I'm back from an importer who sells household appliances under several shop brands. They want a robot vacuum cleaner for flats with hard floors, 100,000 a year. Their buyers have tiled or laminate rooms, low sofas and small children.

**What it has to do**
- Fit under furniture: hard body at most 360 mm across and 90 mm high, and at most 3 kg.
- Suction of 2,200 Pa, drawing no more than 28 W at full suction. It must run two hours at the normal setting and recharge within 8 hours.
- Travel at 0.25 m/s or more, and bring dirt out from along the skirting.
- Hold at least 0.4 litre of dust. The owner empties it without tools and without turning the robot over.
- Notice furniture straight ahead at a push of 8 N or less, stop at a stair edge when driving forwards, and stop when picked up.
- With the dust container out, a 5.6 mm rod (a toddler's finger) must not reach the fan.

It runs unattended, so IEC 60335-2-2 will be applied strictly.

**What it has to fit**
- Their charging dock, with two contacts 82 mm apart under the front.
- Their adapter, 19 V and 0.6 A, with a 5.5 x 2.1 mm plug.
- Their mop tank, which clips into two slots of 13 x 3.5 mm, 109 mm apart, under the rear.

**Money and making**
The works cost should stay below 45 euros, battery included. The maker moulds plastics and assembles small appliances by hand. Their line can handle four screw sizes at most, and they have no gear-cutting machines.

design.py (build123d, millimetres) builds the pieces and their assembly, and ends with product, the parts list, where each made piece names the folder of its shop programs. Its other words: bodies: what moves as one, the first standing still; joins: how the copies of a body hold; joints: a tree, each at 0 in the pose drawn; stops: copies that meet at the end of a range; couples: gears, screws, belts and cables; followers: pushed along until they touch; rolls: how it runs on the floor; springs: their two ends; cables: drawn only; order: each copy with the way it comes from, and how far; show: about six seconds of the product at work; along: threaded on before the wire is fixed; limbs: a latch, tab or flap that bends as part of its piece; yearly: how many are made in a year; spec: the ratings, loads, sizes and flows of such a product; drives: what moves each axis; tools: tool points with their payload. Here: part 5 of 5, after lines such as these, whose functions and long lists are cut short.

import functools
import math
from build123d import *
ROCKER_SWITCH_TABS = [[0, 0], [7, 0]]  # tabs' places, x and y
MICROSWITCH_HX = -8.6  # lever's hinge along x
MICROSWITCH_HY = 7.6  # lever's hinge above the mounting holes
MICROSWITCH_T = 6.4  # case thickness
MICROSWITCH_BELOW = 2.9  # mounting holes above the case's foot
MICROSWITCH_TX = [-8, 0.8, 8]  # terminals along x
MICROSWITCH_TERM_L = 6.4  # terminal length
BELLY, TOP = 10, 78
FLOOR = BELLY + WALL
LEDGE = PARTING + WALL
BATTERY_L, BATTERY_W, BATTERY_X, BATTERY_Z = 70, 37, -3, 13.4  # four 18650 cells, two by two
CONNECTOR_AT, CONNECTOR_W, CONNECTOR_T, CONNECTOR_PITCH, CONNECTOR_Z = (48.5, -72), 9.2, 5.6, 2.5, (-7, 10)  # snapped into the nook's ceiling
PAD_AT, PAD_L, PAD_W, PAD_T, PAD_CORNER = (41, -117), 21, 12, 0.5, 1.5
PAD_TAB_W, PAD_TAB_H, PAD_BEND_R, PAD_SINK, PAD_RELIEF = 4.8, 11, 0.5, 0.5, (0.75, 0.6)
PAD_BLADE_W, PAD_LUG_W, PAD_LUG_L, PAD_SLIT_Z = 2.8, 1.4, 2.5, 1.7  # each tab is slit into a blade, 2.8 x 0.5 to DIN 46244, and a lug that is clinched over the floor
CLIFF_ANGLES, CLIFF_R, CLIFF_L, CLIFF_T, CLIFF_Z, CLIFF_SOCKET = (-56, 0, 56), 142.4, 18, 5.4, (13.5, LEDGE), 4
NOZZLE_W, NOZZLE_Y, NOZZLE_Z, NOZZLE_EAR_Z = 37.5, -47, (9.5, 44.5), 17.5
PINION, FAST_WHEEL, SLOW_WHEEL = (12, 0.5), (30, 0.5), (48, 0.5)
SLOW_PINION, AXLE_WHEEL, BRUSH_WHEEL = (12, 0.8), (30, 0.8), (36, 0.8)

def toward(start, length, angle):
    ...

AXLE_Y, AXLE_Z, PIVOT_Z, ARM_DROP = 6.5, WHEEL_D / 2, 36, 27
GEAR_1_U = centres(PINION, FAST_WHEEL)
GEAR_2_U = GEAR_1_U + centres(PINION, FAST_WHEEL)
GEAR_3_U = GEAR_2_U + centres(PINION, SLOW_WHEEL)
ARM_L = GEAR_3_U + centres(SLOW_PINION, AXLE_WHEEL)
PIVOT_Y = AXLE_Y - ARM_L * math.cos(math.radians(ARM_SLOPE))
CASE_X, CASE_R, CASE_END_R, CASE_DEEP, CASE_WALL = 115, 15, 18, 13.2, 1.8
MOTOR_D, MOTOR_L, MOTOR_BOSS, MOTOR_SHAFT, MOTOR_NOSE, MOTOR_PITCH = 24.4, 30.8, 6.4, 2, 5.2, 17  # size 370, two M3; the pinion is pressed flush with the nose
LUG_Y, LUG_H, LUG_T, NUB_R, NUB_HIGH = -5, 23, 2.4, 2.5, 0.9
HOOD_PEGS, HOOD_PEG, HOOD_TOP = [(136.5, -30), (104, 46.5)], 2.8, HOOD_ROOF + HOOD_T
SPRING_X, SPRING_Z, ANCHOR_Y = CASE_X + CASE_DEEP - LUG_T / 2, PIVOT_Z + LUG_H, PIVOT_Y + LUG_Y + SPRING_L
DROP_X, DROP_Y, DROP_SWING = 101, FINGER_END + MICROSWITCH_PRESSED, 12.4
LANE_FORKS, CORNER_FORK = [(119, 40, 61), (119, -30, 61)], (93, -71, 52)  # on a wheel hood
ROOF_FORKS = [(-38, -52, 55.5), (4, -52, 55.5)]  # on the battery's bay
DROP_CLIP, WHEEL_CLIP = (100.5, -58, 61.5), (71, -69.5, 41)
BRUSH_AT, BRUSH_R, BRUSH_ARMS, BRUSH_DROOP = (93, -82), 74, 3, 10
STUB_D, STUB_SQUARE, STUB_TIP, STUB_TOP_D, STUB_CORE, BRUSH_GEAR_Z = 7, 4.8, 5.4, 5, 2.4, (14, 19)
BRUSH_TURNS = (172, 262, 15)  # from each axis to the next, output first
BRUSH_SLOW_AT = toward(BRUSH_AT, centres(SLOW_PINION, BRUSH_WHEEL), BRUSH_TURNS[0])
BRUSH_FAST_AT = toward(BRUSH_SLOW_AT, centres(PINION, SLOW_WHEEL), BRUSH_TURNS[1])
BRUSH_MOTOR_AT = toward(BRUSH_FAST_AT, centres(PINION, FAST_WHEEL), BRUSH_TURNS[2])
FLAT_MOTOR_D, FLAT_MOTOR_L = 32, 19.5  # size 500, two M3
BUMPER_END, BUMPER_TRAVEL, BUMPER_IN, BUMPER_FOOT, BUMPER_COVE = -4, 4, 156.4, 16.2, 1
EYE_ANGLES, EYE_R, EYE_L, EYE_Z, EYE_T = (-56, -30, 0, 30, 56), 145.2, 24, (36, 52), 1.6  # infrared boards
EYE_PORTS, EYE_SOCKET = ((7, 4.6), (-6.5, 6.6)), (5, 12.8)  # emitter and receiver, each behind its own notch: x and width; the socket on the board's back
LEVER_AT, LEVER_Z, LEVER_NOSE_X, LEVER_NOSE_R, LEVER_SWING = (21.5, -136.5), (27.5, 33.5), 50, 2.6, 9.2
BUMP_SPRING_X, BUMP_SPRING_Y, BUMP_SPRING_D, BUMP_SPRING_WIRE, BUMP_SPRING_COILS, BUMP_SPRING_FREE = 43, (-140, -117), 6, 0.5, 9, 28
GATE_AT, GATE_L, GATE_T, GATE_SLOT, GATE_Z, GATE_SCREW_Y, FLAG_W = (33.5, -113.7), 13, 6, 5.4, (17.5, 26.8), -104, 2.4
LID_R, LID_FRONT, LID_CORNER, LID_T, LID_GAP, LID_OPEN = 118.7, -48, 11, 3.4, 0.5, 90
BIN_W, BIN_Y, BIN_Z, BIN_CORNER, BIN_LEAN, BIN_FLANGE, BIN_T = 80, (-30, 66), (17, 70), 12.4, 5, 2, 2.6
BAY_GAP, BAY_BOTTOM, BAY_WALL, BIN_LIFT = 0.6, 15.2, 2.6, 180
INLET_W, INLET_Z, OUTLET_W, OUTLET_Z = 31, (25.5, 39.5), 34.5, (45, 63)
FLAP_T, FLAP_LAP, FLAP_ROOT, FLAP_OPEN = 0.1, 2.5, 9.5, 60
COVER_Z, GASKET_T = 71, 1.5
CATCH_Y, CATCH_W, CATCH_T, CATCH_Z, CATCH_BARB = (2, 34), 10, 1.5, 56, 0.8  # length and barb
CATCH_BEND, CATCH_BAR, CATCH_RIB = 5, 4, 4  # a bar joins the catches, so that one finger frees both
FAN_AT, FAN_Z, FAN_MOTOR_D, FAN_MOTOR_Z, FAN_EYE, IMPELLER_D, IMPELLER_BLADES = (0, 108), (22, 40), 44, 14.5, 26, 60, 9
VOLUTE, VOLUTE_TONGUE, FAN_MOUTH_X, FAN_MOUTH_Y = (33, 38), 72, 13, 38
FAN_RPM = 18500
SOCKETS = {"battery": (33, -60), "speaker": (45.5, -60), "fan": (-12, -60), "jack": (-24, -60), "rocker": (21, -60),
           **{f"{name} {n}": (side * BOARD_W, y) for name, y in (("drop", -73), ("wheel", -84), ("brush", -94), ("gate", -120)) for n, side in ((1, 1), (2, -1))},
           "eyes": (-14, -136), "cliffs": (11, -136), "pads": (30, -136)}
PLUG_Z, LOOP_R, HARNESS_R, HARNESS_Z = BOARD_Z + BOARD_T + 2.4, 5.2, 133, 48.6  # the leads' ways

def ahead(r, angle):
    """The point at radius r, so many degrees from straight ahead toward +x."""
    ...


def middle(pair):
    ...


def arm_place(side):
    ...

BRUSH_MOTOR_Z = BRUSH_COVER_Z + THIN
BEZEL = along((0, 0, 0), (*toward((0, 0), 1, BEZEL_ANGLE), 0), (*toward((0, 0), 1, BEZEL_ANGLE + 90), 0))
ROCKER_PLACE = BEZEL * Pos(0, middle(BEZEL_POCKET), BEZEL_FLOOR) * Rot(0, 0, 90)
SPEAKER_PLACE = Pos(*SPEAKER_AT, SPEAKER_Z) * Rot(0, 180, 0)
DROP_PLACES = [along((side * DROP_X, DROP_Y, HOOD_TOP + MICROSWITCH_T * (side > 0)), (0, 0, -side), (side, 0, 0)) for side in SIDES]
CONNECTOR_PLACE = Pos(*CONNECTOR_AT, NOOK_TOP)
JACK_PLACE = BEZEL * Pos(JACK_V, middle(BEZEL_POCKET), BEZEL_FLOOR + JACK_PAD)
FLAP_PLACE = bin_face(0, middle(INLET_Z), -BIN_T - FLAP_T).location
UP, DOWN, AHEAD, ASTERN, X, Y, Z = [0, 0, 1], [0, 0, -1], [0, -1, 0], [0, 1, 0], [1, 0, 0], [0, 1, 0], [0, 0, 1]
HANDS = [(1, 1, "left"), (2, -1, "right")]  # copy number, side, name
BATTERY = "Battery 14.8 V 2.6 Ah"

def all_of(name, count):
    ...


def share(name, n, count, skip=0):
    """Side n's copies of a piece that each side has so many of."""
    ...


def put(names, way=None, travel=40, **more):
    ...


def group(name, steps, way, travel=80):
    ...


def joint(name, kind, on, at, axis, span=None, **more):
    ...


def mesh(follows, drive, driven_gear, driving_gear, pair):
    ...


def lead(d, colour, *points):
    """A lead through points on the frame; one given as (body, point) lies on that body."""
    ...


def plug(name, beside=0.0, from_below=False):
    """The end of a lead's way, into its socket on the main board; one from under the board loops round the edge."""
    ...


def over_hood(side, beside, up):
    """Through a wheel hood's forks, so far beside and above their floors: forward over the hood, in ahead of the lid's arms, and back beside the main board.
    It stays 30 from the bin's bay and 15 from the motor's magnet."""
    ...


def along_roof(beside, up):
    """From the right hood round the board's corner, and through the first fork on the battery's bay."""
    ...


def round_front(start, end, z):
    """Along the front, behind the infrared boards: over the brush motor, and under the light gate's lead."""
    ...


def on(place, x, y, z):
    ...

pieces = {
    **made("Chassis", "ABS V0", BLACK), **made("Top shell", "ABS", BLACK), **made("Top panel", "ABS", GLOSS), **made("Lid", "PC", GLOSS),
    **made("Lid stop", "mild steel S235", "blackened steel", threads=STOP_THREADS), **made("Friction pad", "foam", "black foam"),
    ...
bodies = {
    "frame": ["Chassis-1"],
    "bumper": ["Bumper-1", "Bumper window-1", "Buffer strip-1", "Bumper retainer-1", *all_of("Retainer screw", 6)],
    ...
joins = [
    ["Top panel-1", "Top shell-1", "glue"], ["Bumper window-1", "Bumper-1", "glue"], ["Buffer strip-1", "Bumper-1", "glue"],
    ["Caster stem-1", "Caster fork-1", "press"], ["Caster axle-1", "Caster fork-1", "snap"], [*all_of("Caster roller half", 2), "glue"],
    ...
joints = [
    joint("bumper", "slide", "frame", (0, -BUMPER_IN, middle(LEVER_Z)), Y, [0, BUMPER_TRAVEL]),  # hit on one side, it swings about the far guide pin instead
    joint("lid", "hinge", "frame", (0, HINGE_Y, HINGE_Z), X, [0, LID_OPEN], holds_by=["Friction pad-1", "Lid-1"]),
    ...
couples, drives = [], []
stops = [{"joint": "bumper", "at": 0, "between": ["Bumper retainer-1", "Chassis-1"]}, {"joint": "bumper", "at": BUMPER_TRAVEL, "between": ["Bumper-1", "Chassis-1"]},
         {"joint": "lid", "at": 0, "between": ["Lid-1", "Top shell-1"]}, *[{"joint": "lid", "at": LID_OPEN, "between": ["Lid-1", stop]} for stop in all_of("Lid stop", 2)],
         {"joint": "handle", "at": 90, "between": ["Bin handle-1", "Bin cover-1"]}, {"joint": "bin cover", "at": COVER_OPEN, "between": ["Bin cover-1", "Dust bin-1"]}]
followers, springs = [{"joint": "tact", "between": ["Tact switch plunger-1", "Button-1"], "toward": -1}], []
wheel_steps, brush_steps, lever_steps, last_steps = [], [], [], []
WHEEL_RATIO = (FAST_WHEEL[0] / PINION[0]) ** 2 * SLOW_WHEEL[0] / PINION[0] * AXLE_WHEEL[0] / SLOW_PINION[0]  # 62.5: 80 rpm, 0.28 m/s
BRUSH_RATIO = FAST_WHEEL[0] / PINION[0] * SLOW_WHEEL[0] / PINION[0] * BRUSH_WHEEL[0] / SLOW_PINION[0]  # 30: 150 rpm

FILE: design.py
for n, side, hand in HANDS:
    one = lambda name, skip=0: f"{name}-{n + skip}"
    own = lambda name: f"{hand.title()} {name}-1"
    arm, wheel, brush, lever = (f"{hand} {name}" for name in ("arm", "wheel", "brush", "lever"))
    out, inward = [side, 0, 0], [-side, 0, 0]
    shaft = lambda u: (arm_place(side) * Pos(u, 0, 0)).position
    upright = lambda at: (side * at[0], at[1], BRUSH_GEAR_Z[1])
    pins, bushes, tufts = share("Gear pin", n, 3), [one("Axle bush"), one("Axle bush", 2)], share("Bristle tuft", n, BRUSH_ARMS)
    bodies |= {
        arm: [own("gear case"), one("Gear cover"), one("Wheel motor"), *pins, *bushes, *share("Gear cover screw", n, 4), *share("Motor screw", n, 2)],
        wheel: [one("Wheel axle"), one("Axle gear"), one("Wheel hub"), one("Tyre")],
        wheel + " gear 3": [one("Slow gear")], wheel + " gear 2": [one("Fast gear", 2)], wheel + " gear 1": [one("Fast gear")],
        wheel + " rotor": [one("Wheel motor rotor"), one("Motor pinion")],
        brush: [one("Brush gear"), one("Side brush core"), one("Side brush hub"), *tufts], brush + " gear 2": [one("Slow gear", 2)], brush + " gear 1": [one("Fast gear", 4)],
        brush + " rotor": [one("Brush motor rotor"), one("Motor pinion", 2)],
        lever: [own("bump lever")], hand + " drop": [one("Drop switch lever")],
    }
    joins += [[piece, own("gear case"), "press"] for piece in pins + bushes] + [[insert, one("Side brush hub"), "overmould"] for insert in [one("Side brush core"), *tufts]] + [
        [one("Motor pinion"), one("Wheel motor rotor"), "press"], [one("Axle gear"), one("Wheel axle"), "press"], [one("Wheel hub"), one("Wheel axle"), "press"],
        [one("Tyre"), one("Wheel hub"), "press"], [one("Drop switch"), own("wheel hood"), "press"],  # the tyre is stretched over a ridge; the switch is pushed on two pins and kept by the top shell
        [one("Motor pinion", 2), one("Brush motor rotor"), "press"], [one("Gear pin", 6), "Chassis-1", "press"], [one("Long gear pin"), "Chassis-1", "press"],
        [one("Side brush core"), one("Brush gear"), "snap"], [one("Felt washer"), "Chassis-1", "glue"], [one("Charging pad"), "Chassis-1", "stake"],
        [one("Cover pin"), "Dust bin-1", "press"], [one("Handle pin"), "Bin cover-1", "press"], [one("Friction pad"), "Top shell-1", "glue"]]
    joints += [
        joint(arm, "hinge", "frame", shaft(0), [-1, 0, 0], [0, ARM_DROP], lifted=True),
        joint(wheel, "hinge", arm, shaft(ARM_L), X), joint(wheel + " gear 3", "hinge", arm, shaft(GEAR_3_U), X), joint(wheel + " gear 2", "hinge", arm, shaft(GEAR_2_U), X),
        joint(wheel + " gear 1", "hinge", arm, shaft(GEAR_1_U), X), joint(wheel + " rotor", "hinge", arm, shaft(0), X),
        joint(brush, "hinge", "frame", upright(BRUSH_AT), [0, 0, -side]), joint(brush + " gear 2", "hinge", "frame", upright(BRUSH_SLOW_AT), [0, 0, -side]),
        joint(brush + " gear 1", "hinge", "frame", upright(BRUSH_FAST_AT), [0, 0, -side]), joint(brush + " rotor", "hinge", "frame", upright(BRUSH_MOTOR_AT), [0, 0, -side]),
        joint(lever, "hinge", "frame", (side * LEVER_AT[0], LEVER_AT[1], middle(LEVER_Z)), [0, 0, side], [0, LEVER_SWING]),
        joint(hand + " drop", "hinge", "frame", on(DROP_PLACES[n - 1], MICROSWITCH_HX, MICROSWITCH_HY, MICROSWITCH_T / 2), [0, 0, side], [0, DROP_SWING]),
    ]
    couples += [
        mesh(wheel + " gear 3", wheel, SLOW_PINION, AXLE_WHEEL, [one("Slow gear"), one("Axle gear")]),
        mesh(wheel + " gear 2", wheel + " gear 3", PINION, SLOW_WHEEL, [one("Fast gear", 2), one("Slow gear")]),
        mesh(wheel + " gear 1", wheel + " gear 2", PINION, FAST_WHEEL, [one("Fast gear"), one("Fast gear", 2)]),
        mesh(wheel + " rotor", wheel + " gear 1", PINION, FAST_WHEEL, [one("Motor pinion"), one("Fast gear")]),
        mesh(brush + " gear 2", brush, SLOW_PINION, BRUSH_WHEEL, [one("Slow gear", 2), one("Brush gear")]),
        mesh(brush + " gear 1", brush + " gear 2", PINION, SLOW_WHEEL, [one("Fast gear", 4), one("Slow gear", 2)]),
        mesh(brush + " rotor", brush + " gear 1", PINION, FAST_WHEEL, [one("Motor pinion", 2), one("Fast gear", 4)]),
    ]
    # The gears are greased. The controller reads each motor's shunt, and cuts it off at the peak torque.
    drives += [{"joint": wheel, "by": [one("Wheel motor"), one("Wheel motor rotor")], "rated": 0.12, "peak": 0.45, "speed": round(5000 * 6 / WHEEL_RATIO)},
               {"joint": brush, "by": [one("Brush motor"), one("Brush motor rotor")], "rated": 0.03, "peak": 0.15, "speed": round(4500 * 6 / BRUSH_RATIO)}]
    stops += [{"joint": arm, "at": 0, "between": [own("gear case"), own("wheel hood")]}, {"joint": arm, "at": ARM_DROP, "between": [own("gear case"), own("wheel hood")]}]
    followers += [{"joint": lever, "between": [own("bump lever"), "Bumper-1"], "toward": -1}, {"joint": hand + " drop", "between": [one("Drop switch lever"), own("gear case")], "toward": -1}]
    springs += [{"copy": one("Suspension spring"), "from": [arm, [side * SPRING_X, PIVOT_Y + LUG_Y, SPRING_Z]], "to": ["frame", [side * SPRING_X, ANCHOR_Y, SPRING_Z]]},
                {"copy": one("Bumper spring"), "from": [lever, [side * BUMP_SPRING_X, BUMP_SPRING_Y[0], middle(LEVER_Z)]], "to": ["frame", [side * BUMP_SPRING_X, BUMP_SPRING_Y[1], middle(LEVER_Z)]]}]
    brush_steps += [
        put([one("Gear pin", 6), one("Long gear pin")], UP), put(one("Brush gear"), UP), put(one("Slow gear", 2), UP), put(one("Fast gear", 4), UP),
        *group(brush + " cover", [put(own("brush cover")), put([one("Brush motor"), one("Brush motor rotor")], UP), put(share("Motor screw", n, 2, 4), DOWN), put(one("Motor pinion", 2), DOWN)], UP),
        put(share("Brush cover screw", n, 3), UP)]
    wheel_steps += [
        *group(wheel + " module", [
            put(own("gear case")), put(bushes[0], inward), put(bushes[1], out), put([one("Wheel motor"), one("Wheel motor rotor")], inward, 60), put(share("Motor screw", n, 2), out),
            put(one("Motor pinion"), out), put(pins, out), put(one("Fast gear"), out), put(one("Fast gear", 2), out),
            *group(wheel + " axle", [put(one("Wheel axle")), put(one("Axle gear"), inward)], out, 50),
            *group(wheel + " with tyre", [put(one("Wheel hub")), put(one("Tyre"), out)], inward, 50),
            put(one("Slow gear"), out), put(one("Gear cover"), out), put(share("Gear cover screw", n, 4), out)], UP),
        *group(hand + " hood", [put(own("wheel hood")), put([one("Drop switch"), one("Drop switch lever"), one("Drop switch terminals")], UP)], UP),
        put(share("Hood screw", n, 3), UP), put(one("Suspension spring"), UP)]
    lever_steps += group(lever + " with spring", [put(own("bump lever")), put(one("Bumper spring"), ASTERN)], UP)
    last_steps += group(brush + " with tufts", [put([one("Side brush core"), *tufts]), put(one("Side brush hub"), in_place="poured")], DOWN, 30)  # the hub is injected round them

drives.append({"joint": "fan", "by": ["Blower-1", "Blower impeller-1"], "rated": 0.007, "peak": 0.015, "speed": FAN_RPM * 6})
OUTWARD = list(Plane(BEZEL).z_dir)
order = [
    put("Chassis-1"), put("Battery connector-1", DOWN), put(all_of("Charging pad", 2), DOWN), put(all_of("Felt washer", 2), DOWN), put(all_of("Cliff sensor", 3), UP, 60),
    put(["Speaker-1", "Speaker cone-1", "Speaker gasket-1", "Speaker terminals-1"], UP, 60),
    *group("nozzle", [put("Nozzle-1"), put("Inlet seal-1", ASTERN)], UP), put(all_of("Nozzle screw", 2), UP),
    put("Caster bush-1", DOWN), put("Caster bush-2", UP), put("Caster fork-1", DOWN, 50), put("Caster stem-1", UP), *brush_steps, *wheel_steps,
    put("Blower mount-1", UP), put(["Blower-1", "Blower impeller-1"], UP, 60),
    *group("duct", [put("Fan duct-1"), put("Fan seal-1", DOWN), put("Outlet seal-1", AHEAD)], UP), put(all_of("Duct screw", 2), UP),
    put(all_of("Light gate", 2), UP, 60), put(all_of("Gate screw", 2), UP), *lever_steps, put(all_of("Lever washer", 2), UP), put(all_of("Lever screw", 2), UP),
    put(all_of("Infrared board", 5), UP),
    *group("bezel", [put("Switch bezel-1"), put(["Rocker switch-1", "Rocker-1"], OUTWARD), put("Charging jack-1", OUTWARD), put("Jack nut-1", [-v for v in OUTWARD])], UP),
    *group("board", [put("Main board-1"), put(["Tact switch-1", "Tact switch plunger-1"], UP)], UP), put(all_of("Board screw", 4), UP),
    *group("top", [
        put("Top shell-1"),
        *group("bin", [  # it really goes in last, through the open lid
            put("Dust bin-1"), put("Inlet flap-1", path=[[0, 5, 0], [0, 0, 60]]),
            *group("filter", [put("Filter frame-1"), put("Filter mesh-1", ASTERN), put("HEPA filter-1", ASTERN), put("Filter gasket-1", ASTERN)], UP, 60),
            *group("cover", [put("Bin cover-1"), put("Cover gasket-1", DOWN), put("Bin handle-1", UP), put("Handle pin-1", X, 14), put("Handle pin-2", [-1, 0, 0], 14)], UP),
            put("Cover pin-1", AHEAD), put("Cover pin-2", ASTERN)], UP),
        put(all_of("Friction pad", 2), path=[[0, -1, 0], [0, 0, 20]]), *group("lid", [put("Lid-1"), put("Hinge rod-1", X, 220)], UP),
        put(all_of("Lid stop", 2), UP), put(all_of("Lid stop screw", 4), DOWN),
        put("Button-1", UP), put("Button rim-1", UP), put("Top panel-1", UP), put(all_of("Panel screw", 6), DOWN)], UP),
    put(all_of("Shell screw", 8), DOWN, 70),
    *group("bumper", [put("Bumper-1"), put("Bumper window-1", AHEAD), put("Buffer strip-1", AHEAD)], AHEAD, 170), put("Bumper retainer-1", DOWN), put(all_of("Retainer screw", 6), DOWN),
    *group("scraper", [put("Scraper carrier-1"), put("Scraper blade-1", DOWN), put("Scraper clamp-1", DOWN), put(all_of("Scraper screw", 5), DOWN)], DOWN, 30), put(all_of("Carrier screw", 2), DOWN),
    put("Battery pad-2", DOWN, 60), put(BATTERY + "-1", DOWN, 60), *group("hatch", [put("Battery hatch-1"), put("Battery pad-1", UP)], DOWN, 30), put(all_of("Hatch screw", 4), DOWN),
    *group("roller", [put("Caster roller half-1"), put("Caster roller half-2", [-1, 0, 0]), put("Caster axle-1", X)], DOWN, 30), *last_steps,
]

# Rails: 14.8 V from the battery (2 A running, 3 A allowed) through a 4 A fuse and then the rocker; 19 V 0.6 A from jack or pads to a CN3704 charger (0.51 A, 16.8 V),
# which needs neither battery nor controller to start; 3.3 V 0.6 A from a converter on whichever of the two is higher.
# Wheel motors: a DRV8870 bridge each, limited to 1.5 A and pulsed down to 12 V; a sleeve of five wires carries motor and encoder. Drop switches: inputs of the controller; a pair.
# Brush motors: a MOSFET, a shunt and a freewheel diode each, pulsed down to 12 V; a pair. Blower: its own driver on 14.8 V, with PWM out and speed in; a sleeve of four.
# Light gates, cliff sensors, infrared boards: 3.3 V and inputs of the controller; thin sleeves of three or four. Speaker: a transistor; a pair.
# Motors, switches, gates, jack and speaker come with their leads, each with a plug of its own. The looms of the infrared boards, the cliff sensors
# and the charging pads have a plug or receptacle at every end, and go on once these are fitted. Two-pole plugs differ by duty: JST XH for the rocker, EH for jack and pads, PH for the brush motors, PicoBlade for the speaker.
# Left and right take the same motors and gates, with the same plugs. Wheel motor: 1 and 2 motor, 3 3.3 V, 4 count, 5 ground. Light gate: 1 ground, 2 signal, 3 emitter. Brush motor: 1 red, 2 black;
# with plus on red it turns counter-clockwise, seen on the shaft. The board gives plus to the right one's red and the left one's black, so both sweep inward.
# The plugs are keyed, and aren't drawn
cables = [
    lead(2.4, "black", (-33.5, FAN_AT[1], 29), (-42, FAN_AT[1], 31), (-60, 102, 42), (-82, 91, 51), (-104, 77, 60), (-116.5, 59, 65.8), *over_hood(-1, 0, 5.4), *along_roof(0, 5.4),
         (-28, -50.3, 61.4), (-20, -48.5, 62), (-14.3, -50.9, 62.4), (-12.1, -56, PLUG_Z), *plug("fan")),
]
for k, (d, colour) in enumerate(((1.3, "black"), (1, "white"), (1.3, "red"))):  # the battery's own leads, and the socket's
    (x, y), end, pole = CONNECTOR_AT, BATTERY_X + BATTERY_L / 2, CONNECTOR_PITCH * (k - 1)
    cables += [
        lead(d, colour, (end - 1, y + pole, 44), (end + 3.2, y + pole, 41.8), (x - 11.6, y + pole, 36), *[(u, y + pole, z) for u, z in (toward((x - 5.8, 19.5), 5.8, a) for a in range(180, 361, 45))],
             on(CONNECTOR_PLACE, 0, pole, CONNECTOR_Z[0] + 1)),
        lead(d, colour, on(CONNECTOR_PLACE, 0, pole, CONNECTOR_Z[1] - 1), (x, y + pole + 0.4, 41 - pole), (x, y + 9, 47 - pole), (x - 1, -50, 49 - pole),
             (41 - pole / 2, -43.5 + pole / 2, 54.5 - pole), (34 - pole, -47 + pole / 2, 61 - pole / 3), (33 - pole, -54, PLUG_Z), *plug("battery", -pole))]

for k, colour in enumerate(("red", "black")):
    apart, up = 2 * k - 1, 1.95 + 1.5 * k
    x, y, z = ROOF_FORKS[1]
    cables += [
        lead(1.5, "red", on(ROCKER_PLACE, *ROCKER_SWITCH_TABS[k], -18), on(ROCKER_PLACE, ROCKER_SWITCH_TABS[k][0] + 1, 0, -24), (-104 - 3 * k, 59 + k, 46 + 5 * k), (-110, 56 + k, 57 + 2.5 * k), (-117, 50.5, 60.5 + up),
             *over_hood(-1, 0, up), *along_roof(0, up), (-20, y + 2.5, z + up - 0.6), (x - 3, y, z + up - 1.2), (x + 3, y, z + up - 1.2), (14.5 - apart, y + 2.2 - 0.8 * apart, 59.6 + k), (20 - 1.25 * apart, y - 1.5, 62.2),
             *plug("rocker", -1.25 * apart)),
        lead(1.2, colour, on(JACK_PLACE, 0, 1.5 * apart, -12.5), on(JACK_PLACE, 0, 1.5 * apart + 0.8, -17), (-120.5 - 1.2 * apart, 52.5, 42.5 + k), (-119.3 + 0.7 * apart, 52.5 + apart, 52), (-119 + 0.6 * apart, 50, 59),
             *over_hood(-1, -0.6 * apart, 0.6), *along_roof(-0.6 * apart, 0.6), (-31.5, y - 1 + 0.6 * apart, 56.6), (-27 + apart / 2, y - 2.4 + 0.6 * apart, 59.2), (-24.6 + apart, y - 5, 61.8), *plug("jack", 1.25 * apart)),
        lead(1, colour, on(SPEAKER_PLACE, -1.35 * apart, -8.9, -3.8), on(SPEAKER_PLACE, -1.35 * apart - 0.5, -9, -9), (113 + apart, 54, 38), (118 + 0.7 * apart, 53, 52), (119 + 0.6 * apart, 50, 59),
             *over_hood(1, 0.6 * apart, 0.6), (57.5 - 0.6 * apart, -52.5 - 0.4 * apart, 55), (51.5, -49.5 - 0.7 * apart, 59), (46.2 + 0.8 * apart, -53, 62.2), *plug("speaker", 0.625 * apart)),
    ]
for n, side, hand in HANDS:
    here = lambda *points: [(side * x, y, z) for x, y, z in points]
    tail = CASE_X - MOTOR_L - 2.4
    cables += [
        lead(2.4, "black", *[(hand + " arm", p) for p in here((tail, PIVOT_Y - 9.5, PIVOT_Z), (tail - 4, PIVOT_Y - 10.3, PIVOT_Z))],
             *here((71.8, -62.5, 38.6), (*WHEEL_CLIP[:2], WHEEL_CLIP[2] + 2.2), (70.6, -75.5, 48.4), (67.5, -81, 57.4), (60.5, -83.8, 62)), *plug(f"wheel {n}")),
        lead(1.4, "grey", *here((GATE_AT[0], GATE_AT[1] + 4.6, GATE_Z[1] - 0.5), (GATE_AT[0] + 0.5, GATE_AT[1] + 4.6, 33), (38, -113, 45), (43, -118.5, 51.5)), *plug(f"gate {n}", 0, True)),
    ]
    for k, colour in enumerate(("red", "black")):
        apart = 2 * k - 1
        x, y = toward(BRUSH_MOTOR_AT, apart * FLAT_MOTOR_D * 0.36, BRUSH_TURNS[2])
        tag, eye, (clip, clip_y, floor) = DROP_X + MICROSWITCH_TX[k], DROP_Y + MICROSWITCH_BELOW + MICROSWITCH_TERM_L - 2.2, DROP_CLIP
        high = floor + 0.55 + 1.05 * k
        cables += [
            lead(1.2, colour, *here((x, y, BRUSH_MOTOR_Z + FLAT_MOTOR_L + 1.5), (x - 0.5, y, 55), (x - 5, (y - 94 + apart) / 2, 59.4 + k)), *plug(f"brush {n}", side * apart)),
            lead(1, "white", *here((tag, eye, HOOD_TOP + MICROSWITCH_T / 2), (tag, eye - 0.8, high - 2), (tag, eye - 4.5, high), (tag + 0.15 * (clip - tag), DROP_Y - 5, high), (clip, clip_y + 3, high), (clip, clip_y - 3, high),
                                   (99.2 + 0.4 * apart, -67.4, high - 1.6), *[(CORNER_FORK[0] + dx, CORNER_FORK[1] - 0.55 * apart, 59.5) for dx in (1, -2)], (76, -71.2 - 0.55 * apart, 59.5), (63, -73 - 1.5 * apart, 62.2)), *plug(f"drop {n}", -2 * apart)),
        ]
    tab = (PAD_AT[0] - side * (PAD_TAB_W - PAD_BLADE_W) / 2, PAD_AT[1] + PAD_W / 2 - PAD_T / 2)
    cables.append(lead(1.2, ("red", "black")[n - 1], *here((*tab, BELLY + PAD_TAB_H - 0.5), (tab[0] + 0.3, tab[1] + 0.3, 28), (42, -110, 38)),
                       *([(37, -119, 46)] if side > 0 else [(-28, -103, 48), (0, -101, 50), (21, -110, 51)]), (30 + side, -127, 52.4), *plug("pads", 1.25 * side, True)))
for k, a in enumerate(EYE_ANGLES):
    x = SOCKETS["eyes"][0] + 3 * (k - 2)
    way = [on(Rot(0, 0, a), EYE_SOCKET[0], EYE_T - EYE_R + back, EYE_Z[0] + EYE_SOCKET[1]) for back in (0.5, 5)]
    turn = math.copysign(1, a or 1)
    z = HARNESS_Z + 1.4 * (2 - abs(k - 2))
    run = [(*ahead(HARNESS_R + 0.5, a + 2 - 3 * turn), z), *round_front(a + 2 - 8 * turn, 17 * turn, z)] if a else [(1, -132, 48.8), (-7, -127.5, 50.5)]
    join = [(x - 9, -126.5, z + 1.5), (x - 2.5, -128, 52)] if a < 0 else [(12, -126, z), (x + 9, -126, z + 1.5), (x + 2.5, -128, 52)] if a else [(x + 2, -128.6, 52.2)]
    cables.append(lead(1.3, "grey", *way, *run, *join, *plug("eyes", 3 * (k - 2), True)))
for k, a in enumerate(CLIFF_ANGLES):
    x, turn = SOCKETS["cliffs"][0] + 4 * (k - 1), math.copysign(1, a)
    socket = [(*ahead(CLIFF_R - 0.8, a), LEDGE + CLIFF_SOCKET - 0.5), (*ahead(CLIFF_R - 1.1, a), 32)]
    way = [*socket, (*ahead(CLIFF_R - 5, a - turn), 40), *round_front(a - 8 * turn, 20 * turn, HARNESS_Z - 1.4), (x + 9 * turn, -128, HARNESS_Z - 0.5), (x + 2.5 * turn, -129, 51.4)]
    cables.append(lead(1.3, "white", *way, *plug("cliffs", 4 * (k - 1), True)) if a else
                  lead(1.3, "white", *socket, (3, -140.8, 38.5), (x - 0.8, -139.3, 45), (x, -140.6, 53), *plug("cliffs", 0, True)[3:]))

product = {
    "name": "Robot vacuum cleaner",
    "yearly": 100000,
    "pieces": pieces, "bodies": bodies, "joins": joins, "joints": joints, "stops": stops, "couples": couples, "followers": followers, "springs": springs, "drives": drives,
    "limbs": [{"name": "catch", "of": "Bin cover-1", "box": [[BIN_W + BIN_FLANGE + 0.1, CATCH_Y[0] - CATCH_W, CATCH_Z - 4], [BIN_W + 6, CATCH_Y[1] + CATCH_W, COVER_Z - 0.5]],
               "at": [BIN_W + BIN_FLANGE + 1, middle(CATCH_Y), COVER_Z - 0.5], "axis": AHEAD, "range": [0, CATCH_BEND]},
              {"name": "flap", "of": "Inlet flap-1", "box": [[-2 * INLET_W, -2 * FLAP_ROOT, -1], [2 * INLET_W, FLAP_ROOT, 1]], "at": list(on(FLAP_PLACE, 0, FLAP_ROOT, 0)), "axis": X, "range": [0, FLAP_OPEN]}],
    "tools": [{"on": "Dust bin-1", "at": [0, middle(BIN_Y), middle(BIN_Z)], "payload_kg": 0.2}],  # a full bin
    "rolls": {"along": AHEAD, "wheels": [["left wheel", "Tyre-1"], ["right wheel", "Tyre-2"], ["roller", "Caster roller half-1"]]},
    "cables": cables, "order": order,
    "show": [{"move": {"roll": 300, "left brush": 1080, "right brush": 1080, "fan": 3600}, "seconds": 2.5, "steady": True},
             {"move": {"bumper": BUMPER_TRAVEL}, "seconds": 0.3}, {"move": {"bumper": 0, "roll": 150}, "seconds": 1},
             {"move": {"lid": LID_OPEN}, "seconds": 1}, {"move": {"handle": 90}, "seconds": 0.5}, {"move": {"bin": BIN_LIFT / 2}, "seconds": 1}],
    # From the blower's mouth the air goes on through the fenced rear of the body to the slots
    "spec": {"size": [320, 320, TOP], "grams": 2600, "volts": 14.8, "watts": 28, "run_hours": 2,
             "flows": [{"of": "air", "bar": 0.022, "in": [0, NOZZLE_Y + 10, FLOOR], "out": [FAN_MOUTH_X + 12, FAN_AT[1] + FAN_MOUTH_Y - 3, middle(FAN_Z)], "open": {"flap": FLAP_OPEN}}]},
}
